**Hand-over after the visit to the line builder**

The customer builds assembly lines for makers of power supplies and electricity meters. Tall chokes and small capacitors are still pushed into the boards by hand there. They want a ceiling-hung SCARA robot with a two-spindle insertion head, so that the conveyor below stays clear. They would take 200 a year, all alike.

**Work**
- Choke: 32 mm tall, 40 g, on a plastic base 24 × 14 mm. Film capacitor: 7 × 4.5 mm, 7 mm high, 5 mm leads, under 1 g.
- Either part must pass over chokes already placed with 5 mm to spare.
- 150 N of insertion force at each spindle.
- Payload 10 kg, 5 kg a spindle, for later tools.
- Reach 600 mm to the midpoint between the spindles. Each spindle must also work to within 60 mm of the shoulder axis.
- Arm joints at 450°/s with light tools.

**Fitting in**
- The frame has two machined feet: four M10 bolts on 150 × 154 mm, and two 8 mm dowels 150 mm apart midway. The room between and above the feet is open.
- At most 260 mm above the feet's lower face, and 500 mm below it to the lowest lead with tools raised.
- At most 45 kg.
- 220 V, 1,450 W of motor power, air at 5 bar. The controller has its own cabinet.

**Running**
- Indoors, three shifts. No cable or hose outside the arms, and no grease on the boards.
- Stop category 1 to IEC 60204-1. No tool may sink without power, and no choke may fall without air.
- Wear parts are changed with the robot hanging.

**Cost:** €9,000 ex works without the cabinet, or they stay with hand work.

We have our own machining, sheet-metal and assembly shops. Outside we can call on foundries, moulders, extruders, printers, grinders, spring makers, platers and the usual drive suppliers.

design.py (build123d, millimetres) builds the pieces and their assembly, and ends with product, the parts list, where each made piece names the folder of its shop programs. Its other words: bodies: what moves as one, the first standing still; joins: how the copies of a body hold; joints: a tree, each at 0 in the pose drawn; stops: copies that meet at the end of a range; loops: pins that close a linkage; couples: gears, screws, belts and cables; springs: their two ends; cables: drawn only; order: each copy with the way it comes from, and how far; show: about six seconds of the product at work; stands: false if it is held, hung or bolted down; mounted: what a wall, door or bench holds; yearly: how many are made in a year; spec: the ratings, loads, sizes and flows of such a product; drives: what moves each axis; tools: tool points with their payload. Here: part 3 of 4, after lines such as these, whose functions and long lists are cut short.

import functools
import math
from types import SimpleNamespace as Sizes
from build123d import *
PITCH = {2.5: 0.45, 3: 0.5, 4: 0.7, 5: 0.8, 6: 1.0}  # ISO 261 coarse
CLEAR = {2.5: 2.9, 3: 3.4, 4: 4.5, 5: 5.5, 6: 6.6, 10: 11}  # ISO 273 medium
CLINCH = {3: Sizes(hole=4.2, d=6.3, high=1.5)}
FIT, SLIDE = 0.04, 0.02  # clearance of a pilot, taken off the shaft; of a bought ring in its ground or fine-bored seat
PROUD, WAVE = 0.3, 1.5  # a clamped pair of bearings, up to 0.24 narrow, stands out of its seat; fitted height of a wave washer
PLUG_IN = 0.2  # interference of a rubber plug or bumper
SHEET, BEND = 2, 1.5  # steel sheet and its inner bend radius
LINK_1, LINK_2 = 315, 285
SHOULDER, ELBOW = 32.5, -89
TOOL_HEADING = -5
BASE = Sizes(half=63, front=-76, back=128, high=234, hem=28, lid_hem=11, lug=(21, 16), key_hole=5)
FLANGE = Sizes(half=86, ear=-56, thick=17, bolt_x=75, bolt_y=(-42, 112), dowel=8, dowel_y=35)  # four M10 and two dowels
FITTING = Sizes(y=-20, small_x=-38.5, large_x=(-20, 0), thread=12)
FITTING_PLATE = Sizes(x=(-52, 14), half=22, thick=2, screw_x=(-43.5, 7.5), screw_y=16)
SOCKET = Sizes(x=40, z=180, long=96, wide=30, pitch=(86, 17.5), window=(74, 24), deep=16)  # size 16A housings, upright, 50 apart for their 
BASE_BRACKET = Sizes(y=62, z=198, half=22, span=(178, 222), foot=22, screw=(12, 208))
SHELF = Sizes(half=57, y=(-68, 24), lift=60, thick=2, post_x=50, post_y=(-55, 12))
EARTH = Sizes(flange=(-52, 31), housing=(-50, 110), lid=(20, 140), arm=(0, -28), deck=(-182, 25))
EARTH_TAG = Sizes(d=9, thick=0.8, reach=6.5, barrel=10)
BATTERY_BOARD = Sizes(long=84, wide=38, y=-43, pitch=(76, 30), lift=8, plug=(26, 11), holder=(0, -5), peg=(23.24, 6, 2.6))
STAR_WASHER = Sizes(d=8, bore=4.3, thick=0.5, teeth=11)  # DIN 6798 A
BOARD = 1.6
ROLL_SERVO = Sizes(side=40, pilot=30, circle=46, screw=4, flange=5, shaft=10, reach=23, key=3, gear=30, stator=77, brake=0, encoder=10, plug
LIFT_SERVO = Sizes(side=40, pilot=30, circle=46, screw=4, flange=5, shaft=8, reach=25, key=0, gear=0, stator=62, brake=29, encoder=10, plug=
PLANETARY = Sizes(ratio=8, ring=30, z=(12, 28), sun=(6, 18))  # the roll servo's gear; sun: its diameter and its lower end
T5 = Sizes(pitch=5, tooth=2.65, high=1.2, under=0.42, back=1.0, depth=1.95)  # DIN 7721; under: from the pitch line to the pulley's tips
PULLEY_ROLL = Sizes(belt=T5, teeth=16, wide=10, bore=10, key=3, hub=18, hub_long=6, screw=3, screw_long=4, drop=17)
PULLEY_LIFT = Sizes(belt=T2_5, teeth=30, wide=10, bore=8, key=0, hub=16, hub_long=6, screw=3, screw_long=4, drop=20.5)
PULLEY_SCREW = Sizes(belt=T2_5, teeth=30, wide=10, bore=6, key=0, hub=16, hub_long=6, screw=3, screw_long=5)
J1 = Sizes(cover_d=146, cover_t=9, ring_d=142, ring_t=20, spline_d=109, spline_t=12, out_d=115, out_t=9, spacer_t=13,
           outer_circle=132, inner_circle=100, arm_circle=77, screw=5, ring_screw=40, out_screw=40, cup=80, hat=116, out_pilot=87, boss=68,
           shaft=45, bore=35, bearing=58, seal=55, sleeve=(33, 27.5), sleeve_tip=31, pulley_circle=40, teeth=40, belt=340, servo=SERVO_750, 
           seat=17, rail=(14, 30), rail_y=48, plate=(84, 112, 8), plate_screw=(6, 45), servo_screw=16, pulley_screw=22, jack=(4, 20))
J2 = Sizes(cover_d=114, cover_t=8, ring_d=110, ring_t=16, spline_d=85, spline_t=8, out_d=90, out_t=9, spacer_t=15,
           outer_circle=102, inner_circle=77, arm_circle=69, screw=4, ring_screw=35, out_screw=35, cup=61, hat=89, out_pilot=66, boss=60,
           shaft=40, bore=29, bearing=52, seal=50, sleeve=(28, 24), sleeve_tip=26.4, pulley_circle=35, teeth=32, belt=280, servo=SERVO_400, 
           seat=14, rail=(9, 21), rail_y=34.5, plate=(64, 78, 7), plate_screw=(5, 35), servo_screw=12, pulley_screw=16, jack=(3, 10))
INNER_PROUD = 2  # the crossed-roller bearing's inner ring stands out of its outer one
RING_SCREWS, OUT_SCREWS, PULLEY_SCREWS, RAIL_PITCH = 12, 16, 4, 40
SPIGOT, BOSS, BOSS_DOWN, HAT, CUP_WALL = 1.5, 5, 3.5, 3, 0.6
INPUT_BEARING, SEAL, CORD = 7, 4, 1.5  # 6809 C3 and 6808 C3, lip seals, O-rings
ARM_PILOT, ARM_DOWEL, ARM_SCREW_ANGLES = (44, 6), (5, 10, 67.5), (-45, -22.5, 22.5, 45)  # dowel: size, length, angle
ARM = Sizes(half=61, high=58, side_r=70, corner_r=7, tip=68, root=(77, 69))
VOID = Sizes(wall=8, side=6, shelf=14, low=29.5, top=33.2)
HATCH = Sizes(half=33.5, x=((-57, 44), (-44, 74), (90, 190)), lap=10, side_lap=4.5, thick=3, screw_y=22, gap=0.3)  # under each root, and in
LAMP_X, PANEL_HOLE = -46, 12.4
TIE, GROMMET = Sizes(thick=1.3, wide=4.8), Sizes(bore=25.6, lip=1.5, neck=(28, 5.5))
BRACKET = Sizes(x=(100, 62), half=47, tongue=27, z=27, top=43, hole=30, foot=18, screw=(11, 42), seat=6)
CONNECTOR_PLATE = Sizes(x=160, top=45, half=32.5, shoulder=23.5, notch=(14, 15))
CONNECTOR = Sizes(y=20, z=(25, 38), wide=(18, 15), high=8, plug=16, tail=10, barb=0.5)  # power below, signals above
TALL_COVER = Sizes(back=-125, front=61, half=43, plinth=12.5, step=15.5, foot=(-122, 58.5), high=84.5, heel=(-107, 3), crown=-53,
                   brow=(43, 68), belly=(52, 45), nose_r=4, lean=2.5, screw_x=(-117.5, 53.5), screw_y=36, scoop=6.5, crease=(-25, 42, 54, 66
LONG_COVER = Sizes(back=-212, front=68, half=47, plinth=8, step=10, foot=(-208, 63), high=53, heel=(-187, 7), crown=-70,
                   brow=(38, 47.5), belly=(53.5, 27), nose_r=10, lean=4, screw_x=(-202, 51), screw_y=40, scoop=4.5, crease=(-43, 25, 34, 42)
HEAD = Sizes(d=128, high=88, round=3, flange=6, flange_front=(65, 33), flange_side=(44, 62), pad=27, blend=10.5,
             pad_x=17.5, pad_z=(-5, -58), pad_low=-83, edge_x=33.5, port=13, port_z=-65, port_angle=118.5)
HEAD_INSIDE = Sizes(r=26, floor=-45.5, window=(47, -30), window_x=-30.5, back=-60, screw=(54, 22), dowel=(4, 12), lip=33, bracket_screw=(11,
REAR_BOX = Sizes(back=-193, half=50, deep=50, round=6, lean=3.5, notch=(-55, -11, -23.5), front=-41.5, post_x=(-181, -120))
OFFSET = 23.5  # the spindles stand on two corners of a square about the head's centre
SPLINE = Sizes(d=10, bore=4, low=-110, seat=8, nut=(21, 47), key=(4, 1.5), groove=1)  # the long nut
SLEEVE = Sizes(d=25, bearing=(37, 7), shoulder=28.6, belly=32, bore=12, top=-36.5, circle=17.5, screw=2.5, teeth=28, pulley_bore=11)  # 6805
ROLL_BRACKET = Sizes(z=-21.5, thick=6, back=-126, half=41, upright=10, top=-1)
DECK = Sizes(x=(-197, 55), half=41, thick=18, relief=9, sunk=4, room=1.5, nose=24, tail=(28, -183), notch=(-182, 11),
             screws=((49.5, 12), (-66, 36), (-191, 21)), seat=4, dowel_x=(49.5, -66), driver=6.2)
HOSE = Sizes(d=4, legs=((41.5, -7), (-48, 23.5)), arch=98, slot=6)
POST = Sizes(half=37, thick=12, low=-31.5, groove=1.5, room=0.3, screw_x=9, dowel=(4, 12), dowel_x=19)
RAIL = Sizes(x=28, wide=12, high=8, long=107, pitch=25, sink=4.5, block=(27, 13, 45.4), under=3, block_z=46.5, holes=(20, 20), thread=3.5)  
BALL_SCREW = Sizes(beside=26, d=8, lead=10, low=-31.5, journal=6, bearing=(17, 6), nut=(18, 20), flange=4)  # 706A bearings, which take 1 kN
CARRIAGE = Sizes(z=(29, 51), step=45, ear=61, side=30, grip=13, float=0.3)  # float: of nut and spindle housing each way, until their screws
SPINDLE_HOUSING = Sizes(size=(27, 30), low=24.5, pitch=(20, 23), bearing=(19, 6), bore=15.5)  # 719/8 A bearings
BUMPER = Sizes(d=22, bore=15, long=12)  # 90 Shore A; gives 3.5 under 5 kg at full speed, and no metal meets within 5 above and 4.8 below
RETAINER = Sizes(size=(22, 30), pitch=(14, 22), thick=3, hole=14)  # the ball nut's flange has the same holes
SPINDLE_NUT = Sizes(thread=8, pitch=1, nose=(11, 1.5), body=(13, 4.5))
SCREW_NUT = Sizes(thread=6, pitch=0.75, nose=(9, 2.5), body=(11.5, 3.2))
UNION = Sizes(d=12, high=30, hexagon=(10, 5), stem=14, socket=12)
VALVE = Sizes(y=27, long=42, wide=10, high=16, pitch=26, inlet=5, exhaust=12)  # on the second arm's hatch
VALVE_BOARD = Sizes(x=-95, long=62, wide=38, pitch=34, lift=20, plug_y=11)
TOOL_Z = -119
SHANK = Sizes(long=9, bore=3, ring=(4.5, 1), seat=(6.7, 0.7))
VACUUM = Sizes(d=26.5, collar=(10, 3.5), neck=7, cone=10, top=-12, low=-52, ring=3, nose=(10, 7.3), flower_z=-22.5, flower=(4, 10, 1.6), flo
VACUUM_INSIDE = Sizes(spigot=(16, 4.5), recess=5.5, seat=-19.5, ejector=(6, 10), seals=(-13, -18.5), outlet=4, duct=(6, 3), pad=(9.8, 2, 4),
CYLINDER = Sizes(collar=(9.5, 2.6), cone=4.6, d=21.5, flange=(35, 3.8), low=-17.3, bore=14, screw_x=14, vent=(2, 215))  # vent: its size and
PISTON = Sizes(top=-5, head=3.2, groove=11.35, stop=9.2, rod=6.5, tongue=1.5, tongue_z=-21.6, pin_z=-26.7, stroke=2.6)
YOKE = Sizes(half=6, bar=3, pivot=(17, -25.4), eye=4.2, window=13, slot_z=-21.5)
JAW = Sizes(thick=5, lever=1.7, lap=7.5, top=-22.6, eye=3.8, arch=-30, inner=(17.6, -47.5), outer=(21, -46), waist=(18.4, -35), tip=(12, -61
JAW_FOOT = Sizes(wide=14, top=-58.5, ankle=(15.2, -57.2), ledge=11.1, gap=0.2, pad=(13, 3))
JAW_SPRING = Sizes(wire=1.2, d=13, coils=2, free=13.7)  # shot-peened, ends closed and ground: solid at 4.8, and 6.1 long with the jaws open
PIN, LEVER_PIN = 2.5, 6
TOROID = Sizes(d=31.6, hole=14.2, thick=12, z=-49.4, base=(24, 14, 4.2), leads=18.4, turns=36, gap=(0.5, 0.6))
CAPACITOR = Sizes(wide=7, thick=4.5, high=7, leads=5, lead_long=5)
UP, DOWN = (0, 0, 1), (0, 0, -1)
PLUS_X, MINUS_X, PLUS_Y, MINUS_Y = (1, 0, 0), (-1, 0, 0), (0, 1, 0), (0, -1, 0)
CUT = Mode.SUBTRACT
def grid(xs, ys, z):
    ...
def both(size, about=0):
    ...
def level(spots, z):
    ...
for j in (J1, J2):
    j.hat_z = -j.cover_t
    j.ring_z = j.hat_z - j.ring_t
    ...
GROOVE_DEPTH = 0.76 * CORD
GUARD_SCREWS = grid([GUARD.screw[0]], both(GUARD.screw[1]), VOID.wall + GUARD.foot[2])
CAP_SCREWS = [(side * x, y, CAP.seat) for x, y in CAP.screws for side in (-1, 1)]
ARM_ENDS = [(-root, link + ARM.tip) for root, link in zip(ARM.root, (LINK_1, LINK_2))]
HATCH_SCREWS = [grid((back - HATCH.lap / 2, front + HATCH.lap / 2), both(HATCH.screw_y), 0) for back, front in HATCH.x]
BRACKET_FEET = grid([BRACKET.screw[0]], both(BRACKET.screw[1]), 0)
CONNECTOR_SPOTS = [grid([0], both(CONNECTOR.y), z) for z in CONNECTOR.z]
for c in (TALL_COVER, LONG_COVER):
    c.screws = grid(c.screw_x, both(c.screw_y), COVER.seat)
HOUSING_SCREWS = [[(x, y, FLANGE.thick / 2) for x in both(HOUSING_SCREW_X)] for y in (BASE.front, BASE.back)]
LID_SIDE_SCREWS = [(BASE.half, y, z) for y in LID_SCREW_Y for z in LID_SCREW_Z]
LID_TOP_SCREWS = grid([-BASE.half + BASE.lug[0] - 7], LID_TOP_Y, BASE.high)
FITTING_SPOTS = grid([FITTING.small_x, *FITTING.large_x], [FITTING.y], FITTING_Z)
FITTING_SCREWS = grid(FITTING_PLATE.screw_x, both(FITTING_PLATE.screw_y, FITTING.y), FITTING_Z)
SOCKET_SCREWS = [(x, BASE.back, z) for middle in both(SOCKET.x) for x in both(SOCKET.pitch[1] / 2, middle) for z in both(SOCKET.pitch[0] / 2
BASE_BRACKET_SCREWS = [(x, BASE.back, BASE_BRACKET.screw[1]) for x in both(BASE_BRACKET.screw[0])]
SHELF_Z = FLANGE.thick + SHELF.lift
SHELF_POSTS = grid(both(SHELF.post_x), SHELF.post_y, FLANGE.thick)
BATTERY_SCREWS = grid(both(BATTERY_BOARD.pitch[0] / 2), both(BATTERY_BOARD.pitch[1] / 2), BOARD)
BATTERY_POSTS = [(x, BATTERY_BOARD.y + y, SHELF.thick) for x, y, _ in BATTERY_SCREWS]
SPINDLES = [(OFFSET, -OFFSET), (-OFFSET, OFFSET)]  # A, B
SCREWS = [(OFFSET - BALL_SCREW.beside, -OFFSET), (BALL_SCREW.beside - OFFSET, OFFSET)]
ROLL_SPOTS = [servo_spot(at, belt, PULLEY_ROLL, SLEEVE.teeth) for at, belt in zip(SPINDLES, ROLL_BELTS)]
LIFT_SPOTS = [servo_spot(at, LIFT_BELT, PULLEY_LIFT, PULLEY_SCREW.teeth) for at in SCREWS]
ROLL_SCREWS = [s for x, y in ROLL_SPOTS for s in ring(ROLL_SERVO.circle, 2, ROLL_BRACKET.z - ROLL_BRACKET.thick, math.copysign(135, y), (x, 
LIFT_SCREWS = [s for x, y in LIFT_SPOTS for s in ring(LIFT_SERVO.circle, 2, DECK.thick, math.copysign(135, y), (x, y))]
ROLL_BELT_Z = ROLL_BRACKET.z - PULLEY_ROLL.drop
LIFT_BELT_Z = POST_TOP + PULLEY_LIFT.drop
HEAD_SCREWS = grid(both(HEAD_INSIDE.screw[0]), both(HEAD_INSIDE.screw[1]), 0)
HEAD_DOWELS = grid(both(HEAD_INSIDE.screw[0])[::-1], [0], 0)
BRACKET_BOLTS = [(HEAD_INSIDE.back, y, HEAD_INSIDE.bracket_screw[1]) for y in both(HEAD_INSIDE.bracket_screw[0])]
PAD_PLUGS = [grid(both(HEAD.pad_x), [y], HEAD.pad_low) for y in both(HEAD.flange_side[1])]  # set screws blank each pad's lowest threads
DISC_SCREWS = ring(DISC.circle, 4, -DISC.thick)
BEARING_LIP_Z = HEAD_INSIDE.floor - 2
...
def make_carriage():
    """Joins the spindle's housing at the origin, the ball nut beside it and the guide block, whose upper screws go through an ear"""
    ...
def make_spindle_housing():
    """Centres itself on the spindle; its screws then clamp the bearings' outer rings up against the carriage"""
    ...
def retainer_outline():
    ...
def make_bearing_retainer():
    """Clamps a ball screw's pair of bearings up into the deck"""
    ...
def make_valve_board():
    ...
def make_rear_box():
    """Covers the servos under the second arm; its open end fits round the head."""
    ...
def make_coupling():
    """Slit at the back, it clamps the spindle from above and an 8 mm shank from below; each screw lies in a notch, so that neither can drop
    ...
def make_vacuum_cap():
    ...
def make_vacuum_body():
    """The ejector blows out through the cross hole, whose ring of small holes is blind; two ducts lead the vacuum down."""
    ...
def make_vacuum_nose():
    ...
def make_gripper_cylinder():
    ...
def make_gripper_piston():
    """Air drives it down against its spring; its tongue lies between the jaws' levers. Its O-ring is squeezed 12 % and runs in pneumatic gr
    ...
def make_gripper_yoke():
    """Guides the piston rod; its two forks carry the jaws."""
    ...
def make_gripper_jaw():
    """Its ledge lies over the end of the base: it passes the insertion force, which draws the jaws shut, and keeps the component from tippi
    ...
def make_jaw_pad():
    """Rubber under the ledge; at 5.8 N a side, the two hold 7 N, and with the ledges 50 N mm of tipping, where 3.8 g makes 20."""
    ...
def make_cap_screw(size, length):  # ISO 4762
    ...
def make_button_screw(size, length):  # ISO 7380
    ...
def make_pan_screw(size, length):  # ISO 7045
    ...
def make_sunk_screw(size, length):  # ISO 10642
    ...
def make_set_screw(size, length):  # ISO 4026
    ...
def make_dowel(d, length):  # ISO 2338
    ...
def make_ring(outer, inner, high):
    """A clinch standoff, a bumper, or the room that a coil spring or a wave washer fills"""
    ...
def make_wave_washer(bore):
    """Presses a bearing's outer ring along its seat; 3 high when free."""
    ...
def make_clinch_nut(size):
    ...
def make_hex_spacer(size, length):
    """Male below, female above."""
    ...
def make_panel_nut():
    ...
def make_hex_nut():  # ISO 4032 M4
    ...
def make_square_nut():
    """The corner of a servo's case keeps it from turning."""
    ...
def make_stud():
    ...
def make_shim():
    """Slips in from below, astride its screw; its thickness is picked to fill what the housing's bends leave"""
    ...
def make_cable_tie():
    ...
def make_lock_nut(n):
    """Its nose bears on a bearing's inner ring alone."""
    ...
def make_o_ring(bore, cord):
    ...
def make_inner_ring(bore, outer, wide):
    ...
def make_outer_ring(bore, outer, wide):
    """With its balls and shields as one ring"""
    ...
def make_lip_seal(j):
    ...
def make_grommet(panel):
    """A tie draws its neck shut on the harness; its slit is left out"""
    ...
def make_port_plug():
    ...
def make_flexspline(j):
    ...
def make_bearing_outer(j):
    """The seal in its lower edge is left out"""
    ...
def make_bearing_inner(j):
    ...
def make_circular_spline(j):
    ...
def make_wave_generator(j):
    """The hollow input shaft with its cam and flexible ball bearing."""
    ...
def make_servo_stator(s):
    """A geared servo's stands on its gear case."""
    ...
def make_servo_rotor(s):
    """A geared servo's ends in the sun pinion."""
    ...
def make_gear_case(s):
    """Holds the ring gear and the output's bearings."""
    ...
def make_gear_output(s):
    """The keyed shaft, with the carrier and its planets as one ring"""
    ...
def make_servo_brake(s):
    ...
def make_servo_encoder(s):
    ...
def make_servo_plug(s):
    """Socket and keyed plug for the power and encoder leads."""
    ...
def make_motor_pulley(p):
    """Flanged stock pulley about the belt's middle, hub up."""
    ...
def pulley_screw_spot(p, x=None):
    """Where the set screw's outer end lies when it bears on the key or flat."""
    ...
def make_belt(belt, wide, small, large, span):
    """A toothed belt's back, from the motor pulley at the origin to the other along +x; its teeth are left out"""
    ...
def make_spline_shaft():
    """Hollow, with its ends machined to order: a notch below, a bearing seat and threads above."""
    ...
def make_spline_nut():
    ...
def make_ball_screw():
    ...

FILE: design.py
def make_ball_nut():
    """Its flange lies below z = 0."""
    d, long = BALL_SCREW.nut
    with BuildPart() as nut:
        pad(retainer_outline(), -BALL_SCREW.flange, 0)
        rod(d, 0, long)
        rod(BALL_SCREW.d + 0.1, -BALL_SCREW.flange, long, mode=CUT)
        drilled(RETAINER_SCREWS, UP, CLEAR[3], BALL_SCREW.flange)
    return nut.part


def rail_section(gap):
    half, top = RAIL.wide / 2 + gap, RAIL.high + gap
    side = [(half, 0), (half, top - 3.2 - gap), (half - 1, top - 2.2 - gap), (half, top - 1.2 - gap), (half, top)]
    return outline([*side, *((-x, y) for x, y in reversed(side))])


def make_guide_rail():
    with BuildPart() as rail:
        pad(rail_section(0), POST.low, POST.low + RAIL.long)
        counterbored([(0, RAIL.high, z) for z in RAIL_HOLES], PLUS_Y, 3, RAIL.sink, RAIL.high)
    return rail.part


def make_guide_block():
    wide, high, long = RAIL.block
    span = both(long / 2, RAIL.block_z)
    with BuildPart() as block:
        pad(rectangle(both(wide / 2), (RAIL.under, high)), *span)
        pad(rail_section(0.05), *span, mode=CUT)
        drilled([(x, high, z) for x, z in BLOCK_SCREWS], PLUS_Y, 3, RAIL.thread + 0.5)
    return block.part


# ---------------------------------------------------------------- air and electric parts
def make_air_fitting(hose):
    """Push-in bulkhead union."""
    r, collar = FITTING.thread / 2, hose / 2 + 3
    with BuildPart() as fitting:
        revolve(half_section([(hose / 2, -18), (r - 1, -18), (r - 1, -12), (r, -12), (r, 0), (collar + 1.5, 0), (collar + 1.2, 2), (collar - 1, hose / 2 + 3.3), (collar - 1.8, hose / 2 + 3.3),
                              (collar - 1.8, hose / 2 + 4.3), (collar, hose / 2 + 4.3), (collar, hose / 2 + 6, 0.4), (hose / 2, hose / 2 + 6)]), Axis.Z)
    return fitting.part


def make_base_socket(male):
    """Bulkhead housing with its insert and locking pegs; z = 0 is the wall's outside. The power inlet has pins, so that the two plugs can't be swapped."""
    long, wide = SOCKET.window
    contacts = grid(range(-28, 29, 7), (-4.5, 0, 4.5), 15)[:25] if male else grid([2.77 * k for k in range(-8, 9)], (-2.84, 0, 2.84), 15)[:50]
    with BuildPart() as socket:
        pad(rectangle(both(SOCKET.long / 2), both(SOCKET.wide / 2), 3), 0, 3)
        pad(rectangle(both(long / 2 + 2), both(wide / 2 + 2), 3), 3, 22)
        pad(rectangle(both(long / 2 - 1), both(wide / 2 - 1), 2), 8, 22, mode=CUT)
        pad(rectangle(both(long / 2 - 0.5), both(wide / 2 - 0.5), 2), -SOCKET.deep, 0)
        pad(outline([(-32, -8), (32, -8), (32, 5), (29, 8), (-32, 8)]), 8, 11 if male else 19)  # the cut corner keys the plug
        with Locations(*contacts):
            Cylinder(0.8 if male else 0.55, 8, mode=Mode.ADD if male else CUT)
        drilled(grid(both(SOCKET.pitch[0] / 2), both(SOCKET.pitch[1] / 2), 3), UP, CLEAR[3], 3)
        with Locations(*grid(both(long / 4), both(wide / 2 + 2.5), 16)):
            Cylinder(2, 1, rotation=(90, 0, 0))
    return socket.part


def make_connector(wide):
    """A snap-in socket with its keyed and latched plug, about the face of the plate that its flange lies on."""
    c = CONNECTOR
    with BuildPart() as connector:
        pad(rectangle(both(wide / 2), both(c.high / 2), 0.5), -c.plug, SHEET + c.tail, Plane.YZ)
        pad(rectangle(both(wide / 2 + 1.5), both(c.high / 2 + 1)), -1.5, 0, Plane.YZ)
        for way in (-1, 1):
            pad(outline([(SHEET, way * wide / 2), (SHEET, way * (wide / 2 + c.barb)), (SHEET + 4, way * wide / 2)]), -c.high / 4, c.high / 4)
    return connector.part


def make_earth_tag():
    """A ring terminal with its barrel bent up."""
    t = EARTH_TAG
    with BuildPart() as tag:
        pad(rectangle((0, t.reach), both(1.8)), 0, t.thick)
        rod(t.d, 0, t.thick)
        rod(3.6, 0, t.barrel, (t.reach, 0))
        rod(4.3, 0, t.thick, mode=CUT)
    return tag.part


def make_star_washer():
    """Its teeth bite through to bare metal."""
    w = STAR_WASHER
    with BuildPart() as washer:
        tube(w.d, w.bore, 0, w.thick)
        with PolarLocations(w.d / 2, w.teeth):
            Box(1.6, 0.6, 4 * w.thick, mode=CUT)
    return washer.part


def make_lamp():
    """Its dome stands on z = 0."""
    with BuildPart() as lamp:
        with BuildSketch(Plane.XZ):
            with BuildLine():
                Polyline((0, 5), (0, -18), (FITTING.thread / 2 - 1, -18), (FITTING.thread / 2 - 1, -12), (FITTING.thread / 2, -12), (FITTING.thread / 2, 0), (8, 0), (8, 0.6))
                TangentArc((0, 5), (8, 0.6), tangent=(1, 0))
            make_face()
        revolve(axis=Axis.Z)
    return lamp.part


def make_valve():
    with BuildPart() as valve:
        pad(rectangle(both(VALVE.long / 2), both(VALVE.wide / 2), 0.8), 0, VALVE.high)
        drilled(grid(both(VALVE.pitch / 2), [0], 0), DOWN, 3, 6)
        drilled([(-VALVE.long / 2, 0, VALVE.inlet)], MINUS_X, 6, 5)
        drilled([(-VALVE.long / 2, 0, VALVE.exhaust)], MINUS_X, 4, 5)
        drilled([(VALVE.long / 2, 0, VALVE.inlet)], PLUS_X, 4, 5)
    return valve.part


def make_union_stem():
    flats, high = UNION.hexagon
    with BuildPart() as stem:
        pad(hexagon(flats), 0, high)
        rod(5, -4, UNION.stem)
        rod(7, UNION.stem - 2, UNION.stem - 1)  # keeps the body on
        rod(2.5, -4, UNION.stem, mode=CUT)
    return stem.part


def make_union_body():
    low, socket = UNION.hexagon[1] + 0.1, UNION.high - UNION.socket
    with BuildPart() as body:
        rod(UNION.d, low, UNION.high - 3)
        rod(UNION.d - 3, UNION.high - 3, UNION.high)
        rod(5.1, low, UNION.stem + 0.1, mode=CUT)
        rod(7.1, UNION.stem - 2.1, UNION.stem - 0.9, mode=CUT)
        rod(2.5, low, socket, mode=CUT)
        rod(4, socket, UNION.high, mode=CUT)
    return body.part


def make_ejector():
    """Jet above, suction ports between its two O-rings, diffuser below."""
    r, port = (VACUUM_INSIDE.ejector[0] - FIT) / 2, VACUUM.top - (VACUUM_INSIDE.spigot[1] + VACUUM_INSIDE.recess) / 2
    low = VACUUM_INSIDE.seat
    with BuildPart() as ejector:
        revolve(half_section([(r, low, 0.2), (r, EJECTOR_TOP, 0.2), (1.5, EJECTOR_TOP), (0.4, port + 2), (0.4, port + 0.7), (0.7, port + 0.7), (0.7, port - 1), (1.3, low)]), Axis.Z)
        drilled([(r, 0, port)], PLUS_X, 1.2, 2 * r)
        for z in VACUUM_INSIDE.seals:
            tube(4 * r, SHANK.ring[0], *both(0.65, z), CUT)
    return ejector.part


def make_suction_pad():
    """Vacuum alone holds the component, which drops free as the ejector vents; the nest, with 0.1 of play, keeps it from turning."""
    d, high, stem = VACUUM_INSIDE.pad
    with BuildPart() as cup:
        revolve(half_section([(1, 4), ((stem + PLUG_IN) / 2, 4, 0.3), ((stem + PLUG_IN) / 2, 0), (d / 2, 0), (d / 2, -high), (1, -high)]), Axis.Z)
        pad(rectangle(both(CAPACITOR.wide / 2 + 0.05), both(CAPACITOR.thick / 2 + 0.05), 0.5), -high, VACUUM_INSIDE.nest - high, mode=CUT)
    return cup.part


# ---------------------------------------------------------------- the components in the grippers
def make_capacitor():
    c = CAPACITOR
    with BuildPart() as capacitor:
        pad(rectangle(both(c.wide / 2), both(c.thick / 2), 0.5), -c.high, 0)
        for x in both(c.leads / 2):
            rod(1.6, -c.high - 2, -c.high, (x, 0))
            rod(0.6, -c.high - c.lead_long, -c.high - 2, (x, 0))
    return capacitor.part

def make_toroid():
    t, (wide, deep) = TOROID, TOROID.gap
    section = lambda grow: rectangle((t.hole / 2 - grow, t.d / 2 + grow), both(t.thick / 2 + grow), 3 + grow)
    with BuildPart() as gap:  # between two turns of the winding
        pad(section(deep), -wide / 2, wide / 2)
        pad(section(-deep), -wide / 2, wide / 2, mode=CUT)
    with BuildPart() as toroid:
        revolve(section(0), Axis.Y)
        with Locations(*[Rot(0, 360 * (k + 0.5) / t.turns, 0) for k in range(t.turns)]):
            add(gap.part, mode=CUT)
        pad(rectangle(both(t.d), both(t.d)), -t.d, JAW.tip[1] - t.z - t.base[2] + 1, mode=CUT)
    return toroid.part


def make_toroid_base():
    t, top = TOROID, JAW.tip[1] - TOROID.z
    with BuildPart() as base:
        pad(rectangle(both(t.base[0] / 2), both(t.base[1] / 2), 1), top - t.base[2], top)
        pad(rectangle(both(t.base[0] / 2 - 1.8), both(t.base[1] / 2)), top - t.base[2] + 1, top, mode=CUT)
        for x in both(t.leads / 2):
            rod(0.8, top - t.base[2] - 2.5, top - t.base[2], (x, 0))
    return base.part


# ---------------------------------------------------------------- where things stand
FLIP = Rot(0, 180, 0)
BASE_AT = Pos(0, 0, FLANGE_Z)
ARM1_AT = BASE_AT * Location((0, 0, J1.arm_z - ARM.high), (0, 0, SHOULDER - 90))
ELBOW_AT = ARM1_AT * Pos(LINK_1, 0, 0)
ARM2_AT = ELBOW_AT * Location((0, 0, J2.arm_z - ARM.high), (0, 0, ELBOW))
HEAD_AT = ARM2_AT * Pos(LINK_2, 0, 0)
ARMS_AT = [ARM1_AT, ARM2_AT]
DECK_AT = HEAD_AT * Pos(0, 0, ARM.high)
SHELF_AT = BASE_AT * Pos(0, 0, SHELF_Z)
EARTH_STUDS_AT = [BASE_AT * Location(Plane((EARTH.housing[0], BASE.back - SHEET, EARTH.housing[1]), UP, MINUS_Y)), BASE_AT * Location(Plane((BASE.half - SHEET, *EARTH.lid), UP, MINUS_X))]
EARTH_SCREWS_AT = [BASE_AT * Pos(*EARTH.flange, FLANGE.thick), ARM1_AT * Pos(*EARTH.arm, ARM.high - VOID.wall) * FLIP, DECK_AT * Location((*EARTH.deck, DECK.thick), (0, 0, 90))]
EARTHS_AT = EARTH_SCREWS_AT + EARTH_STUDS_AT
SOCKETS_AT = [BASE_AT * Location(Plane((x, BASE.back, SOCKET.z), UP, PLUS_Y)) for x in (SOCKET.x, -SOCKET.x)]  # power, signals
BATTERY_AT = SHELF_AT * Pos(0, BATTERY_BOARD.y, BATTERY_BOARD.lift)
VALVE_BOARD_AT = DECK_AT * Pos(VALVE_BOARD.x, 0, DECK.thick + VALVE_BOARD.lift)
for j, fixed, arm, behind, plug in ((J1, BASE_AT, ARM1_AT, 90, -90), (J2, ELBOW_AT, ARM2_AT, 180, 0)):
    j.at, j.out_at = fixed, arm * Pos(0, 0, ARM.high - j.arm_z)
    j.plate_at = fixed * Rot(0, 0, behind) * Pos(j.span, 0, j.plate_z)
    j.servo_at = j.plate_at * Pos(0, 0, j.plate[2]) * Rot(0, 0, plug)
    j.pulley_at = j.servo_at * Pos(0, 0, -j.pulley.drop)
    j.belt_at = j.plate_at * Pos(0, 0, j.belt_z - j.plate_z) * Rot(0, 0, 180)
    j.jack_tops = [(RAIL_PITCH / 2 + j.plate_screw[0] / 2 + j.jack[1], y, z) for _, y, z in j.jack_spots]
    j.o_rings = [(2 * groove[0] + 0.4, CORD) for groove in j.grooves]
    j.input_bearing = (j.shaft, j.bearing, INPUT_BEARING)
    j.bearings_at = [j.at * Pos(0, 0, z) for z in (j.top_bearing_z, j.low_bearing_z)]
    j.seals_at = [j.at * Pos(0, 0, BOSS - SEAL), j.at * Pos(0, 0, j.spacer_z - BOSS_DOWN + SEAL) * FLIP]

SIDES_AT = [HEAD_AT * Rot(0, 0, turn) for turn in (180, 0)]  # A is B turned half round the head's centre
AXES_AT = [HEAD_AT * Pos(*at, 0) for at in SPINDLES]
SPINDLES_AT = [Location(frame.position, (0, 0, TOOL_HEADING)) for frame in AXES_AT]
SLEEVES_AT = [HEAD_AT * port * Pos(0, 0, -HEAD.port_z) for port in port_frames()]
TOOLS_AT = [frame * Pos(0, 0, TOOL_Z) for frame in SPINDLES_AT]
VACUUM_AT, JAWS_AT = TOOLS_AT
FINGERS_AT = [JAWS_AT * Rot(0, 0, turn) for turn in (180, 0)]
CARRIAGES_AT = [side * Pos(-OFFSET, OFFSET, 0) for side in SIDES_AT]
SCREWS_AT = [frame * Pos(BALL_SCREW.beside, 0, 0) for frame in CARRIAGES_AT]
GUIDES_AT = [side * Pos(RAIL.x, RAIL_Y, 0) for side in SIDES_AT]
ROLL_AT = [HEAD_AT * Location((x, y, ROLL_BRACKET.z), (0, 0, math.copysign(90, y))) for x, y in ROLL_SPOTS]
LIFT_AT = [DECK_AT * Pos(*at, DECK.relief) * FLIP for at in LIFT_SPOTS]
SERVO_PULLEYS_AT = [frame * Pos(0, 0, -pulley.drop) for frames, pulley in ((ROLL_AT, PULLEY_ROLL), (LIFT_AT, PULLEY_LIFT)) for frame in frames]
SCREW_PULLEYS_AT = [frame * Pos(0, 0, LIFT_BELT_Z) for frame in SCREWS_AT]
RETAINERS_AT = [frame * Pos(0, 0, SCREW_SHOULDER) * FLIP for frame in SCREWS_AT]
HOLDERS_AT = [DECK_AT * Pos(*at, 0) for at in HOSE.legs]
UNIONS_AT = [frame * Pos(0, 0, SPINDLE_TOP) for frame in AXES_AT]
CAPS_AT = [arm * Location(Plane((x, 0, ARM.high / 2), (0, way, 0), (way, 0, 0))) for arm, ends in zip(ARMS_AT, ARM_ENDS) for x, way in zip(ends, (-1, 1))]
BRACKETS_AT = [arm * Pos(x, 0, 0) for arm, x in zip(ARMS_AT, BRACKET.x)]
CONNECTORS_AT = ARM1_AT * Pos(CONNECTOR_PLATE.x, 0, 0)
GROMMETS_AT = [*(frame * Location(Plane((0, 0, BRACKET.z), PLUS_Y, PLUS_X)) * Rot(0, 0, 180) for frame in BRACKETS_AT),
               BASE_AT * Location(Plane((0, BASE_BRACKET.y + SHEET, BASE_BRACKET.z), PLUS_X, MINUS_Y))]
PIVOTS = [(x, 0, YOKE.pivot[1]) for x in both(YOKE.pivot[0])]
HEAD_BELTS = [(pulley, teeth, math.dist(a, b), HEAD_AT * Location((*a, z), (0, 0, math.degrees(math.atan2(b[1] - a[1], b[0] - a[0])))))
              for servos, wheels, pulley, teeth, z in ((ROLL_SPOTS, SPINDLES, PULLEY_ROLL, SLEEVE.teeth, ROLL_BELT_Z), (LIFT_SPOTS, SCREWS, PULLEY_LIFT, PULLEY_SCREW.teeth, LIFT_BELT_Z))
              for a, b in zip(servos, wheels)]


def at_each(frames, piece, lift=0):
    return [frame * Pos(0, 0, lift) * piece for frame in frames]


def at_spots(frames, spots, way, piece, lift=0):
    """Copies with their z along way, at the spots of one frame or of several."""
    return [frame * place * Pos(0, 0, lift) * piece for frame in (frames if isinstance(frames, list) else [frames]) for place in facing(spots, way)]


def head_belt(k):
    pulley, teeth, span, place = HEAD_BELTS[k]
    return place * make_belt(pulley.belt, pulley.wide, pulley.teeth, teeth, span)


if __name__ == "__main__":
    clinch_nut, pan_screw = make_clinch_nut(3), make_pan_screw(4, 8)
    sleeve_bearing, spindle_bearing, screw_bearing = (SLEEVE.d, *SLEEVE.bearing), (SPLINE.seat, *SPINDLE_HOUSING.bearing), (BALL_SCREW.journal, *BALL_SCREW.bearing)
    sleeve_seats = [frame * Pos(0, 0, z) for frame in AXES_AT for z in SLEEVE_BEARING_Z]
    spindle_seats = [frame * Pos(0, 0, SPINDLE_SHOULDER + z) for frame in AXES_AT for z in (0, SPINDLE_HOUSING.bearing[1])]
    screw_seats = [frame * Pos(0, 0, SCREW_SHOULDER + z) for frame in SCREWS_AT for z in (0, BALL_SCREW.bearing[1])]
    assembly = Compound(children=[
        BASE_AT * make_base_flange(),  # Base flange
        BASE_AT * make_base_housing(),  # Base housing
        BASE_AT * make_base_lid(),  # Base lid
        BASE_AT * Pos(0, 0, BASE.high) * make_fitting_plate(),  # Fitting plate
        *at_spots(BASE_AT, HOUSING_SCREWS[0], MINUS_Y, pan_screw),  # Housing screw
        *at_spots(BASE_AT, HOUSING_SCREWS[1], PLUS_Y, pan_screw),  # Housing screw
        *at_each([BASE_AT * Location(Plane(at, PLUS_X, MINUS_Y)) for at in HOUSING_SCREWS[1]], make_shim(), SHEET),  # Housing shim
        *at_spots(BASE_AT, LID_SIDE_SCREWS, PLUS_X, make_button_screw(3, 6)),  # Lid screw
        *at_spots(BASE_AT, LID_TOP_SCREWS, UP, make_button_screw(3, 6)),  # Lid screw
        *at_spots(BASE_AT, LID_SIDE_SCREWS, MINUS_X, clinch_nut, 2 * SHEET),  # Housing nut
        *at_spots(BASE_AT, LID_TOP_SCREWS, DOWN, clinch_nut, 2 * SHEET),  # Housing nut
        *at_spots(BASE_AT, SOCKET_SCREWS, MINUS_Y, clinch_nut, SHEET),  # Housing nut
        *at_spots(BASE_AT, FITTING_SCREWS, DOWN, clinch_nut, FITTING_PLATE.thick + SHEET),  # Lid nut
        *at_spots(BASE_AT, FITTING_SCREWS, UP, make_cap_screw(3, 6)),  # Fitting plate screw
        *at_spots(BASE_AT, FITTING_SPOTS[:1], UP, make_air_fitting(4)),  # Exhaust fitting
        *at_spots(BASE_AT, FITTING_SPOTS[1:], UP, make_air_fitting(6)),  # Air fitting
        *at_spots(BASE_AT, FITTING_SPOTS, DOWN, make_panel_nut(), FITTING_PLATE.thick),  # Panel nut
        SOCKETS_AT[0] * make_base_socket(male=True),  # Power inlet
        SOCKETS_AT[1] * make_base_socket(male=False),  # Signal socket
        *at_spots(BASE_AT, SOCKET_SCREWS, PLUS_Y, make_cap_screw(3, 8), 3),  # Socket screw
        BASE_AT * make_base_bracket(),  # Base bracket
        *at_spots(BASE_AT, BASE_BRACKET_SCREWS, PLUS_Y, make_button_screw(3, 6)),  # Base bracket screw
        *at_each(EARTHS_AT, make_star_washer()),  # Earth washer
        *at_each(EARTHS_AT, make_earth_tag(), STAR_WASHER.thick),  # Earth tag
        *at_each(EARTH_STUDS_AT, make_stud(), -SHEET),  # Earth stud
        *at_each(EARTH_STUDS_AT, make_hex_nut(), STAR_WASHER.thick + EARTH_TAG.thick),  # Earth nut
        *at_each(EARTH_SCREWS_AT, make_cap_screw(4, 8), STAR_WASHER.thick + EARTH_TAG.thick),  # Earth screw
        *at_spots(BASE_AT, SHELF_POSTS, UP, make_hex_spacer(4, SHELF.lift)),  # Shelf post
        SHELF_AT * make_base_shelf(),  # Base shelf
        SHELF_AT * make_grommet(SHELF.thick),  # Shelf grommet
        *at_spots(SHELF_AT, level(SHELF_POSTS, SHELF.thick), UP, make_cap_screw(4, 8)),  # Shelf screw
        *at_spots(SHELF_AT, level(BATTERY_POSTS, 0), UP, make_ring(CLINCH[3].hole, 3, BATTERY_BOARD.lift)),  # Board standoff
        BATTERY_AT * make_battery_board(),  # Battery board
        *at_spots(BATTERY_AT, BATTERY_SCREWS, UP, make_cap_screw(3, 6)),  # Board screw
        J1.at * make_input_cover(J1),  # J1 input cover
        J1.at * make_flexspline(J1),  # J1 flexspline
        J1.at * make_bearing_outer(J1),  # J1 cross roller outer
        J1.out_at * make_bearing_inner(J1),  # J1 cross roller inner
        J1.out_at * make_circular_spline(J1),  # J1 circular spline
        J1.at * make_wave_generator(J1),  # J1 wave generator
        J1.out_at * make_output_cover(J1),  # J1 output cover
        J1.out_at * make_output_spacer(J1),  # J1 output spacer
        J1.out_at * make_cable_sleeve(J1),  # J1 cable sleeve
        *at_each(J1.bearings_at, make_inner_ring(*J1.input_bearing)),  # J1 input bearing inner
        *at_each(J1.bearings_at, make_outer_ring(*J1.input_bearing)),  # J1 input bearing outer
        J1.bearings_at[0] * Pos(0, 0, INPUT_BEARING) * make_wave_washer(J1.bearing),  # J1 wave washer
        *at_each(J1.seals_at, make_lip_seal(J1)),  # J1 lip seal
        J1.at * Pos(0, 0, J1.hat_z + GROOVE_DEPTH / 2) * make_o_ring(*J1.o_rings[0]),  # J1 input O ring
        J1.at * Pos(0, 0, J1.out_z - GROOVE_DEPTH / 2) * make_o_ring(*J1.o_rings[1]),  # J1 output O ring
        *at_spots(J1.at, J1.ring_spots, DOWN, make_cap_screw(J1.screw, J1.ring_screw)),  # J1 ring screw
        *at_spots(J1.out_at, J1.out_spots, DOWN, make_cap_screw(J1.screw, J1.out_screw)),  # J1 output screw
        J1.at * make_input_pulley(J1),  # J1 input pulley
        *at_spots(J1.at, J1.pulley_spots, UP, make_cap_screw(3, J1.pulley_screw)),  # J1 pulley screw
        *at_each([J1.plate_at * Pos(0, y, -J1.rail[1]) for y in both(J1.rail_y)], make_motor_rail(J1)),  # J1 motor rail
        J1.plate_at * make_motor_plate(J1),  # J1 motor plate
        *at_spots(J1.plate_at, J1.slot_spots, UP, make_cap_screw(*J1.plate_screw)),  # J1 plate screw
        *at_spots(J1.plate_at, J1.jack_tops, PLUS_X, make_set_screw(*J1.jack)),  # J1 jack screw
        J1.servo_at * make_servo_stator(J1.servo),  # J1 servo stator
        J1.servo_at * make_servo_rotor(J1.servo),  # J1 servo rotor
        J1.servo_at * make_servo_encoder(J1.servo),  # J1 servo encoder
        J1.servo_at * make_servo_plug(J1.servo),  # J1 servo plug
        *at_spots(J1.plate_at, J1.servo_spots, UP, make_cap_screw(J1.servo.screw, J1.servo_screw), J1.servo.flange),  # J1 servo screw
        J1.pulley_at * make_motor_pulley(J1.pulley),  # J1 motor pulley
        *at_spots(J1.pulley_at, [pulley_screw_spot(J1.pulley)], PLUS_X, make_set_screw(J1.pulley.screw, J1.pulley.screw_long)),  # J1 pulley set screw
        J1.belt_at * make_belt(T5, J1.pulley.wide, J1.pulley.teeth, J1.teeth, J1.span),  # J1 belt
        ARM1_AT * make_first_arm(),  # First arm
        ELBOW_AT * Pos(0, 0, ARM.high) * make_cover(TALL_COVER),  # Tall cover
        ARM1_AT * make_hatch(0),  # Lamp hatch
        ARM1_AT * Pos(LAMP_X, 0, 0) * FLIP * make_lamp(),  # Lamp
        ARM1_AT * Pos(LAMP_X, 0, HATCH.thick) * make_panel_nut(),  # Lamp nut
        J2.at * make_input_cover(J2),  # J2 input cover
        J2.at * make_flexspline(J2),  # J2 flexspline
        J2.at * make_bearing_outer(J2),  # J2 cross roller outer
        J2.out_at * make_bearing_inner(J2),  # J2 cross roller inner
        J2.out_at * make_circular_spline(J2),  # J2 circular spline
        J2.at * make_wave_generator(J2),  # J2 wave generator
        J2.out_at * make_output_cover(J2),  # J2 output cover
        J2.out_at * make_output_spacer(J2),  # J2 output spacer
        J2.out_at * make_cable_sleeve(J2),  # J2 cable sleeve
        *at_each(J2.bearings_at, make_inner_ring(*J2.input_bearing)),  # J2 input bearing inner
        *at_each(J2.bearings_at, make_outer_ring(*J2.input_bearing)),  # J2 input bearing outer
        J2.bearings_at[0] * Pos(0, 0, INPUT_BEARING) * make_wave_washer(J2.bearing),  # J2 wave washer
        *at_each(J2.seals_at, make_lip_seal(J2)),  # J2 lip seal
        J2.at * Pos(0, 0, J2.hat_z + GROOVE_DEPTH / 2) * make_o_ring(*J2.o_rings[0]),  # J2 input O ring
        J2.at * Pos(0, 0, J2.out_z - GROOVE_DEPTH / 2) * make_o_ring(*J2.o_rings[1]),  # J2 output O ring
        *at_spots(J2.at, J2.ring_spots, DOWN, make_cap_screw(J2.screw, J2.ring_screw)),  # J2 ring screw
        *at_spots(J2.out_at, J2.out_spots, DOWN, make_cap_screw(J2.screw, J2.out_screw)),  # J2 output screw
        J2.at * make_input_pulley(J2),  # J2 input pulley
        *at_spots(J2.at, J2.pulley_spots, UP, make_cap_screw(3, J2.pulley_screw)),  # J2 pulley screw
        *at_each([J2.plate_at * Pos(0, y, -J2.rail[1]) for y in both(J2.rail_y)], make_motor_rail(J2)),  # J2 motor rail
        J2.plate_at * make_motor_plate(J2),  # J2 motor plate
        *at_spots(J2.plate_at, J2.slot_spots, UP, make_cap_screw(*J2.plate_screw)),  # J2 plate screw
        *at_spots(J2.plate_at, J2.jack_tops, PLUS_X, make_set_screw(*J2.jack)),  # J2 jack screw
        J2.servo_at * make_servo_stator(J2.servo),  # J2 servo stator
        J2.servo_at * make_servo_rotor(J2.servo),  # J2 servo rotor
        J2.servo_at * make_servo_encoder(J2.servo),  # J2 servo encoder
        J2.servo_at * make_servo_plug(J2.servo),  # J2 servo plug
        *at_spots(J2.plate_at, J2.servo_spots, UP, make_cap_screw(J2.servo.screw, J2.servo_screw), J2.servo.flange),  # J2 servo screw
        J2.pulley_at * make_motor_pulley(J2.pulley),  # J2 motor pulley
        *at_spots(J2.pulley_at, [pulley_screw_spot(J2.pulley)], PLUS_X, make_set_screw(J2.pulley.screw, J2.pulley.screw_long)),  # J2 pulley set screw
        J2.belt_at * make_belt(T5, J2.pulley.wide, J2.pulley.teeth, J2.teeth, J2.span),  # J2 belt
        ELBOW_AT * make_belt_guard(),  # Belt guard
        *at_spots(ELBOW_AT, GUARD_SCREWS, UP, make_cap_screw(3, 10)),  # Guard screw
        ARM2_AT * make_second_arm(),  # Second arm
        DECK_AT * make_cover(LONG_COVER),  # Long cover
        ARM2_AT * make_hatch(1),  # Hatch
        ARM1_AT * make_hatch(2),  # Middle hatch
        *at_spots(ARM1_AT, level(J1.arm_spots, ARM.high - VOID.wall), DOWN, make_cap_screw(6, 18)),  # Arm screw
        *at_spots(ARM2_AT, level(J2.arm_spots, ARM.high - VOID.wall), DOWN, make_cap_screw(6, 18)),  # Arm screw
        *at_each([arm * Pos(j.dowel_spot[0]) for arm, j in zip(ARMS_AT, (J1, J2))], make_dowel(*ARM_DOWEL[:2]), ARM.high - ARM_DOWEL[1] / 2),  # Arm dowel
        *at_spots(ARM1_AT, HATCH_SCREWS[0], DOWN, make_sunk_screw(3, 8)),  # Hatch screw
        *at_spots(ARM2_AT, HATCH_SCREWS[1], DOWN, make_sunk_screw(3, 8)),  # Hatch screw
        *at_spots(ARM1_AT, HATCH_SCREWS[2], DOWN, make_sunk_screw(3, 8)),  # Hatch screw
        *at_each(CAPS_AT, make_end_cap()),  # End cap
        *at_spots(CAPS_AT, CAP_SCREWS, UP, make_cap_screw(4, 12)),  # Cap screw
        *at_spots(ELBOW_AT, TALL_COVER.screws, UP, make_cap_screw(3, 10), ARM.high),  # Cover screw
        *at_spots(DECK_AT, LONG_COVER.screws, UP, make_cap_screw(3, 10)),  # Cover screw
        *at_each(BRACKETS_AT, make_harness_bracket()),  # Harness bracket
        *at_each(GROMMETS_AT, make_grommet(SHEET)),  # Bracket grommet
        *at_each(GROMMETS_AT, make_cable_tie(), SHEET + GROMMET.lip),  # Cable tie
        CONNECTORS_AT * make_connector_plate(),  # Connector plate
        *at_spots(CONNECTORS_AT, CONNECTOR_SPOTS[0], UP, make_connector(CONNECTOR.wide[0])),  # Power connector
        *at_spots(CONNECTORS_AT, CONNECTOR_SPOTS[1], UP, make_connector(CONNECTOR.wide[1])),  # Signal connector
        *at_spots([*BRACKETS_AT, CONNECTORS_AT], level(BRACKET_FEET, VOID.shelf + SHEET), UP, clinch_nut),  # Bracket nut
        *at_spots(BASE_AT, BASE_BRACKET_SCREWS, MINUS_Y, clinch_nut, 2 * SHEET),  # Bracket nut
        *at_spots([*BRACKETS_AT, CONNECTORS_AT], level(BRACKET_FEET, BRACKET.seat), DOWN, make_cap_screw(3, 12)),  # Bracket screw
        *at_each([ARM2_AT * Pos(0, y, HATCH.thick) for y in both(VALVE.y)], make_valve()),  # Valve
        *at_spots(ARM2_AT, VALVE_SCREWS, DOWN, make_sunk_screw(3, 8)),  # Valve screw
        HEAD_AT * make_head_housing(),  # Head housing
        *at_spots(HEAD_AT, HEAD_DOWELS, UP, make_dowel(*HEAD_INSIDE.dowel), -HEAD_INSIDE.dowel[1] / 2),  # Head dowel
        *at_spots(HEAD_AT, HEAD_SCREWS, UP, make_cap_screw(5, 16), VOID.wall),  # Head screw
        HEAD_AT * Pos(0, 0, -HEAD.high) * make_head_disc(),  # Head disc
        *at_spots(HEAD_AT, DISC_SCREWS, DOWN, make_sunk_screw(3, 8), HEAD.high),  # Disc screw
        *at_spots([HEAD_AT * port for port in port_frames()], [(HEAD.d / 2 - math.hypot(OFFSET, OFFSET) - 0.6, 0, 0)], PLUS_X, make_port_plug()),  # Port plug
        *at_spots(HEAD_AT, PAD_PLUGS[0], MINUS_Y, make_set_screw(3, 4)),  # Pad set screw
        *at_spots(HEAD_AT, PAD_PLUGS[1], PLUS_Y, make_set_screw(3, 4)),  # Pad set screw
        *at_each(SLEEVES_AT, make_spline_sleeve()),  # Spline sleeve
        *at_each(sleeve_seats, make_inner_ring(*sleeve_bearing)),  # Sleeve bearing inner
        *at_each(sleeve_seats, make_outer_ring(*sleeve_bearing)),  # Sleeve bearing outer
        *at_each(AXES_AT, make_wave_washer(SLEEVE.bearing[0]), BEARING_LIP_Z - WAVE),  # Sleeve wave washer
        *at_each(SLEEVES_AT, make_spline_nut()),  # Spline nut
        *at_each(SPINDLES_AT, make_spline_shaft()),  # Spline shaft
        *at_spots(SLEEVES_AT, [(SPLINE.nut[0] / 2 - SPLINE.key[1] + 6, 0, HEAD.port_z)], PLUS_X, make_set_screw(4, 6)),  # Key screw
        *at_each(SLEEVES_AT, make_spindle_pulley()),  # Spindle pulley
        *at_spots(SLEEVES_AT, SLEEVE_SCREWS, UP, make_sunk_screw(SLEEVE.screw, 8)),  # Spindle pulley screw
        HEAD_AT * make_roll_bracket(),  # Roll bracket
        *at_spots(HEAD_AT, BRACKET_BOLTS, MINUS_X, make_cap_screw(5, 18), ROLL_BRACKET.upright),  # Roll bracket screw
        *at_each(ROLL_AT, make_gear_case(ROLL_SERVO)),  # Roll gear case
        *at_each(ROLL_AT, make_gear_output(ROLL_SERVO)),  # Roll gear output
        *at_each(ROLL_AT, make_servo_stator(ROLL_SERVO)),  # Roll servo stator
        *at_each(ROLL_AT, make_servo_rotor(ROLL_SERVO)),  # Roll servo rotor
        *at_each(ROLL_AT, make_servo_encoder(ROLL_SERVO)),  # Roll servo encoder
        *at_each(ROLL_AT, make_servo_plug(ROLL_SERVO)),  # Roll servo plug
        *at_each(LIFT_AT, make_servo_stator(LIFT_SERVO)),  # Lift servo stator
        *at_each(LIFT_AT, make_servo_rotor(LIFT_SERVO)),  # Lift servo rotor
        *at_each(LIFT_AT, make_servo_brake(LIFT_SERVO)),  # Lift servo brake
        *at_each(LIFT_AT, make_servo_encoder(LIFT_SERVO)),  # Lift servo encoder
        *at_each(LIFT_AT, make_servo_plug(LIFT_SERVO)),  # Lift servo plug
        *at_spots(HEAD_AT, ROLL_SCREWS, DOWN, make_cap_screw(4, 20)),  # Head servo screw
        *at_spots(DECK_AT, LIFT_SCREWS, UP, make_cap_screw(4, 20)),  # Head servo screw
        *at_spots(HEAD_AT, level(ROLL_SCREWS, ROLL_BRACKET.z), UP, make_square_nut(), ROLL_SERVO.flange),  # Head servo nut
        *at_spots(DECK_AT, level(LIFT_SCREWS, DECK.relief), DOWN, make_square_nut(), LIFT_SERVO.flange),  # Head servo nut
        *at_each(SERVO_PULLEYS_AT[:2], make_motor_pulley(PULLEY_ROLL)),  # Roll servo pulley
        *at_each(SERVO_PULLEYS_AT[2:], make_motor_pulley(PULLEY_LIFT)),  # Lift servo pulley
        *at_spots(SERVO_PULLEYS_AT[:2], [pulley_screw_spot(PULLEY_ROLL)], PLUS_X, make_set_screw(3, PULLEY_ROLL.screw_long)),  # Head pulley set screw
        *at_spots(SERVO_PULLEYS_AT[2:], [pulley_screw_spot(PULLEY_LIFT)], PLUS_X, make_set_screw(3, PULLEY_LIFT.screw_long)),  # Head pulley set screw
        head_belt(0),  # Roll belt A
        head_belt(1),  # Roll belt B
        head_belt(2),  # Lift belt
        head_belt(3),  # Lift belt
        DECK_AT * make_deck(),  # Deck
        *at_spots(DECK_AT, DECK_SCREWS, UP, make_cap_screw(4, 25), -DECK.seat),  # Deck screw
        *at_each(HOLDERS_AT, make_hose_holder()),  # Hose holder
        *at_spots(HOLDERS_AT, HOLDER_SCREWS, DOWN, make_cap_screw(3, 12)),  # Holder screw
        *at_spots(DECK_AT, [*DECK_DOWELS, *POST_DOWELS], UP, make_dowel(*POST.dowel), -POST.dowel[1] / 2),  # Deck dowel
        HEAD_AT * make_rail_post(),  # Rail post
        *at_spots(DECK_AT, POST_SCREWS, UP, make_cap_screw(5, 20)),  # Post screw
        *at_each(GUIDES_AT, make_guide_rail()),  # Guide rail
        *at_each(GUIDES_AT, make_guide_block()),  # Guide block
        *at_spots(GUIDES_AT, [(0, RAIL.high - RAIL.sink, z) for z in RAIL_HOLES], PLUS_Y, make_cap_screw(3, 10)),  # Rail screw
        *at_each(CARRIAGES_AT, make_carriage()),  # Carriage

        *at_spots(CARRIAGES_AT, CARRIAGE_SCREWS, PLUS_Y, make_cap_screw(3, 16)),  # Carriage screw
        *at_each(CARRIAGES_AT, make_spindle_housing()),  # Spindle housing
        *at_spots(CARRIAGES_AT, SPINDLE_HOUSING_SCREWS, UP, make_cap_screw(3, 14)),  # Spindle housing screw
        *at_spots(CARRIAGES_AT, [(0, 0, z) for z in BUMPER_Z], UP, make_ring(BUMPER.d + PLUG_IN, BUMPER.bore, BUMPER.long)),  # Bumper
        *at_each(spindle_seats, make_inner_ring(*spindle_bearing)),  # Spindle bearing inner
        *at_each(spindle_seats, make_outer_ring(*spindle_bearing)),  # Spindle bearing outer
        *at_each(screw_seats, make_inner_ring(*screw_bearing)),  # Screw bearing inner
        *at_each(screw_seats, make_outer_ring(*screw_bearing)),  # Screw bearing outer
        *at_each(RETAINERS_AT, make_bearing_retainer()),  # Bearing retainer
        *at_spots(RETAINERS_AT, RETAINER_SCREWS, UP, make_sunk_screw(3, 10), RETAINER.thick),  # Retainer screw
        *at_each(SCREWS_AT, make_ball_screw()),  # Ball screw
        *at_each(SCREWS_AT, make_ball_nut(), CARRIAGE.z[0]),  # Ball nut
        *at_spots(SCREWS_AT, level(RETAINER_SCREWS, CARRIAGE.z[0]), DOWN, make_button_screw(3, 10), BALL_SCREW.flange),  # Ball nut screw
        *at_each(SCREWS_AT, make_lock_nut(SCREW_NUT), SCREW_NUT_Z),  # Screw lock nut
        *at_each(SCREW_PULLEYS_AT, make_motor_pulley(PULLEY_SCREW)),  # Screw pulley
        *at_spots(SCREW_PULLEYS_AT, [pulley_screw_spot(PULLEY_SCREW)], PLUS_X, make_set_screw(3, PULLEY_SCREW.screw_long)),  # Screw pulley set screw
        *at_each(AXES_AT, make_lock_nut(SPINDLE_NUT), CARRIAGE.step),  # Spindle lock nut
        *at_each(UNIONS_AT, make_union_stem()),  # Union stem
        *at_each(UNIONS_AT, make_union_body()),  # Union body
        *at_spots(DECK_AT, VALVE_BOARD_POSTS, UP, make_hex_spacer(3, VALVE_BOARD.lift)),  # Board post
        VALVE_BOARD_AT * make_valve_board(),  # Valve board
        *at_spots(DECK_AT, VALVE_BOARD_POSTS, UP, make_cap_screw(3, 6), VALVE_BOARD.lift + BOARD),  # Board screw
        HEAD_AT * make_rear_box(),  # Rear box
        HEAD_AT * Location((REAR_BOX.post_x[0], 0, 0), (0, 0, 90)) * FLIP * make_hex_spacer(4, -BOX_FLOOR),  # Long box post
        HEAD_AT * Pos(REAR_BOX.post_x[1], 0, ROLL_BRACKET.z - ROLL_BRACKET.thick) * FLIP * make_hex_spacer(4, ROLL_BRACKET.z - ROLL_BRACKET.thick - BOX_FLOOR),  # Short box post
        *at_spots(HEAD_AT, grid(REAR_BOX.post_x, [0], -REAR_BOX.deep), DOWN, make_button_screw(4, 10)),  # Box screw
        *at_each(TOOLS_AT, make_coupling()),  # Coupling
        *at_spots(TOOLS_AT, CLAMP_SCREWS, PLUS_X, make_cap_screw(3, 12)),  # Clamp screw
        *at_spots(TOOLS_AT, [(0, 0, SHANK.long - 0.375)], UP, make_o_ring(*SHANK.ring)),  # Shank O ring
        VACUUM_AT * make_vacuum_cap(),  # Vacuum cap
        VACUUM_AT * make_ejector(),  # Ejector
        *at_spots(VACUUM_AT, [(0, 0, z) for z in VACUUM_INSIDE.seals], UP, make_o_ring(*SHANK.ring)),  # Ejector O ring
        VACUUM_AT * make_vacuum_body(),  # Vacuum body
        VACUUM_AT * make_vacuum_nose(),  # Vacuum nose
        VACUUM_AT * Pos(0, 0, PAD_Z) * make_suction_pad(),  # Suction pad
        VACUUM_AT * Pos(0, 0, CAPACITOR_Z) * make_capacitor(),  # Capacitor
        JAWS_AT * make_gripper_cylinder(),  # Gripper cylinder
        JAWS_AT * make_gripper_piston(),  # Gripper piston
        JAWS_AT * Pos(0, 0, PISTON_TOP - PISTON.head / 2) * make_o_ring(PISTON.groove, CORD),  # Piston O ring
        JAWS_AT * Pos(0, 0, CYLINDER.low) * make_ring(JAW_SPRING.d, JAW_SPRING.d - 2 * JAW_SPRING.wire, SPRING_FITTED),  # Gripper spring
        JAWS_AT * make_gripper_yoke(),  # Gripper yoke
        *at_spots(JAWS_AT, grid(both(CYLINDER.screw_x), [0], CYLINDER.low + CYLINDER.flange[1]), UP, make_sunk_screw(2.5, 8)),  # Yoke screw
        *at_each(FINGERS_AT, make_gripper_jaw()),  # Gripper jaw
        *at_each([frame * Location(Plane((JAW.tip[0], 0, JAW.tip[2] + JAW_FOOT.pad[1] / 2), PLUS_Y, PLUS_X)) for frame in FINGERS_AT], make_jaw_pad()),  # Jaw pad
        *at_spots(JAWS_AT, PIVOTS, PLUS_Y, make_dowel(PIN, 2 * YOKE.half), -YOKE.half),  # Pivot pin
        *at_spots(JAWS_AT, [(0, 0, PISTON.pin_z)], PLUS_Y, make_dowel(PIN, LEVER_PIN), -LEVER_PIN / 2),  # Lever pin
        JAWS_AT * Pos(0, 0, TOROID.z) * make_toroid(),  # Toroid
        JAWS_AT * Pos(0, 0, TOROID.z) * make_toroid_base(),  # Toroid base
    ])


# ---------------------------------------------------------------- pieces
def spot(frame, *at):
    return [round(v, 2) for v in (frame * Pos(*at)).position]


def toward(frame, way):
    return [round(v, 5) for v in (frame * Pos(*way)).position - frame.position]


def every(name, count=1, first=1):
    return [f"{name}-{k}" for k in range(first, first + count)]


def threads(spots, way, size, depth, male=False, pitch=None):
    """Threads that run depth into the piece from each spot, against way."""
    return [{"male": male, "d": size, "pitch": pitch or PITCH[size], "from": list(s), "to": list(Vector(s) - Vector(way) * depth)} for s in spots]


def made(name, material, finish):
    return {name: {"folder": name.lower().replace(" ", "_"), "material": material, "finish": finish}}


def bought(name, kind, material=None, finish=None, grams=None, **more):
    given = {"bought": kind, "material": material, "finish": finish, "grams": grams, **more}
    return {name: {key: value for key, value in given.items() if value is not None}}


def servo_pieces(name, s, kind, grams):
    return {**bought(f"{name} stator", kind, "aluminium", "black paint", round(0.65 * grams)),
            **bought(f"{name} rotor", kind, "steel", "steel", round(0.28 * grams)),
            **bought(f"{name} encoder", kind, "plastic", "#b02020 plastic", round(0.07 * grams)),
            **bought(f"{name} plug", kind, "plastic", "dark grey plastic", 4),
            **(bought(f"{name} brake", kind, "steel", "dark grey paint", 210) if s.brake else {})}


def pulley_piece(name, p, grams):
    kind = f"timing pulley T{p.belt.pitch}, {p.teeth} teeth, zero gap, for a {p.wide} mm belt, bore {p.bore}"
    return bought(name, kind, "aluminium", "aluminium", grams, threads=threads([pulley_screw_spot(p, p.hub / 2)], PLUS_X, p.screw, (p.hub - p.bore) / 2))


def spacer_piece(name, size, length):
    return bought(name, f"hexagon spacer M{size} x {length}, male and female", "steel", "zinc steel",
                  threads=threads([(0, 0, 0)], UP, size, 6, True) + threads([(0, 0, length)], UP, size, 10))


def joint_pieces(n, j, size, servo, servo_grams, pulley_grams, finish):
    unit, bearing = f"strain wave reducer with sealed crossed-roller bearing, size {size}, 50:1, hollow input shaft to order", f"ball bearing {6800 + j.shaft // 5} C3, {j.shaft} x {j.bearing} x {INPUT_BEARING}"
    return {**made(f"{n} input cover", C45, finish), **made(f"{n} output cover", C45, ZINC), **made(f"{n} output spacer", C45, ZINC),
            **made(f"{n} cable sleeve", "acetal (POM)", "white plastic"), **made(f"{n} input pulley", C45, "blackened steel"),
            **made(f"{n} motor rail", MILD, ZINC), **made(f"{n} motor plate", MILD, ZINC),
            **bought(f"{n} flexspline", unit, "steel", "steel"), **bought(f"{n} cross roller outer", unit, "steel", "blackened steel"),
            **bought(f"{n} cross roller inner", unit, "steel", "steel", threads=threads(level(j.out_spots, j.seam_z), DOWN, j.screw, j.ring_t + INNER_PROUD - HAT - 1)),
            **bought(f"{n} circular spline", unit, "steel", "steel"),
            **bought(f"{n} wave generator", unit, "steel", "steel", threads=threads(level(j.pulley_spots, j.shaft_top), UP, 3, 8)),
            **bought(f"{n} input bearing inner", bearing, "steel", "steel", 15), **bought(f"{n} input bearing outer", bearing, "steel", "steel", 22),
            **bought(f"{n} wave washer", f"wave spring washer for a {j.bearing} mm bearing bore", "spring steel", "blackened steel", 3),
            **bought(f"{n} lip seal", f"shaft seal {j.shaft} x {j.seal} x {SEAL}", "rubber NBR", "black rubber", 5),
            **bought(f"{n} input O ring", f"ORING {j.o_rings[0][0]:g}x{CORD}"), **bought(f"{n} output O ring", f"ORING {j.o_rings[1][0]:g}x{CORD}"),
            **bought(f"{n} ring screw", f"ISO4762 M{j.screw}x{j.ring_screw}", finish=ZINC), **bought(f"{n} output screw", f"ISO4762 M{j.screw}x{j.out_screw}"),
            **bought(f"{n} pulley screw", f"ISO4762 M3x{j.pulley_screw}"), **bought(f"{n} plate screw", "ISO4762 M{}x{}".format(*j.plate_screw)),
            **bought(f"{n} jack screw", "ISO4026 M{}x{}".format(*j.jack)), **bought(f"{n} servo screw", f"ISO4762 M{j.servo.screw}x{j.servo_screw}"),
            **bought(f"{n} pulley set screw", f"ISO4026 M{j.pulley.screw}x{j.pulley.screw_long}"),
            **servo_pieces(f"{n} servo", j.servo, servo, servo_grams), **pulley_piece(f"{n} motor pulley", j.pulley, pulley_grams),
            **bought(f"{n} belt", f"timing belt {j.pulley.wide} T5 / {j.belt}", "rubber", "black rubber", 12)}


ALLOY, MILD, C45, STAINLESS = "aluminium 6061-T6", "mild steel S235", "steel C45", "stainless steel 303"
TEMPERED = "stainless steel 420"  # bar as it is sold, tempered to a yield of 600 MPa
BRIGHT, ZINC, GREY, LIGHT = "aluminium", "zinc steel", "#98979c paint", "#c2c3c7 plastic"
SPLINE_UNIT, SCREW_UNIT = "ball spline 10 mm, long nut, hollow shaft, ends and key seat to order", "ball screw 8 x 10, ends and flange to order"
GUIDE_UNIT, UNION_UNIT = f"miniature linear guide, size 12, long block, rail {RAIL.long}", "straight rotary push-in fitting M5 for 4 mm tube"
ROLL_UNIT = f"AC servo motor 50 W, 220 V, 0.16 N m, with planetary gearbox {PLANETARY.ratio}:1, low backlash, 40 mm flange, absolute encoder"
LAMP_UNIT = "LED pilot lamp 24 V 0.4 W, 12 mm, with its nut"
bulkhead, panel_thread = threads([(0, 0, 0)], UP, FITTING.thread, 12, True, 1), threads([(0, 0, 0)], DOWN, FITTING.thread, 3, pitch=1)
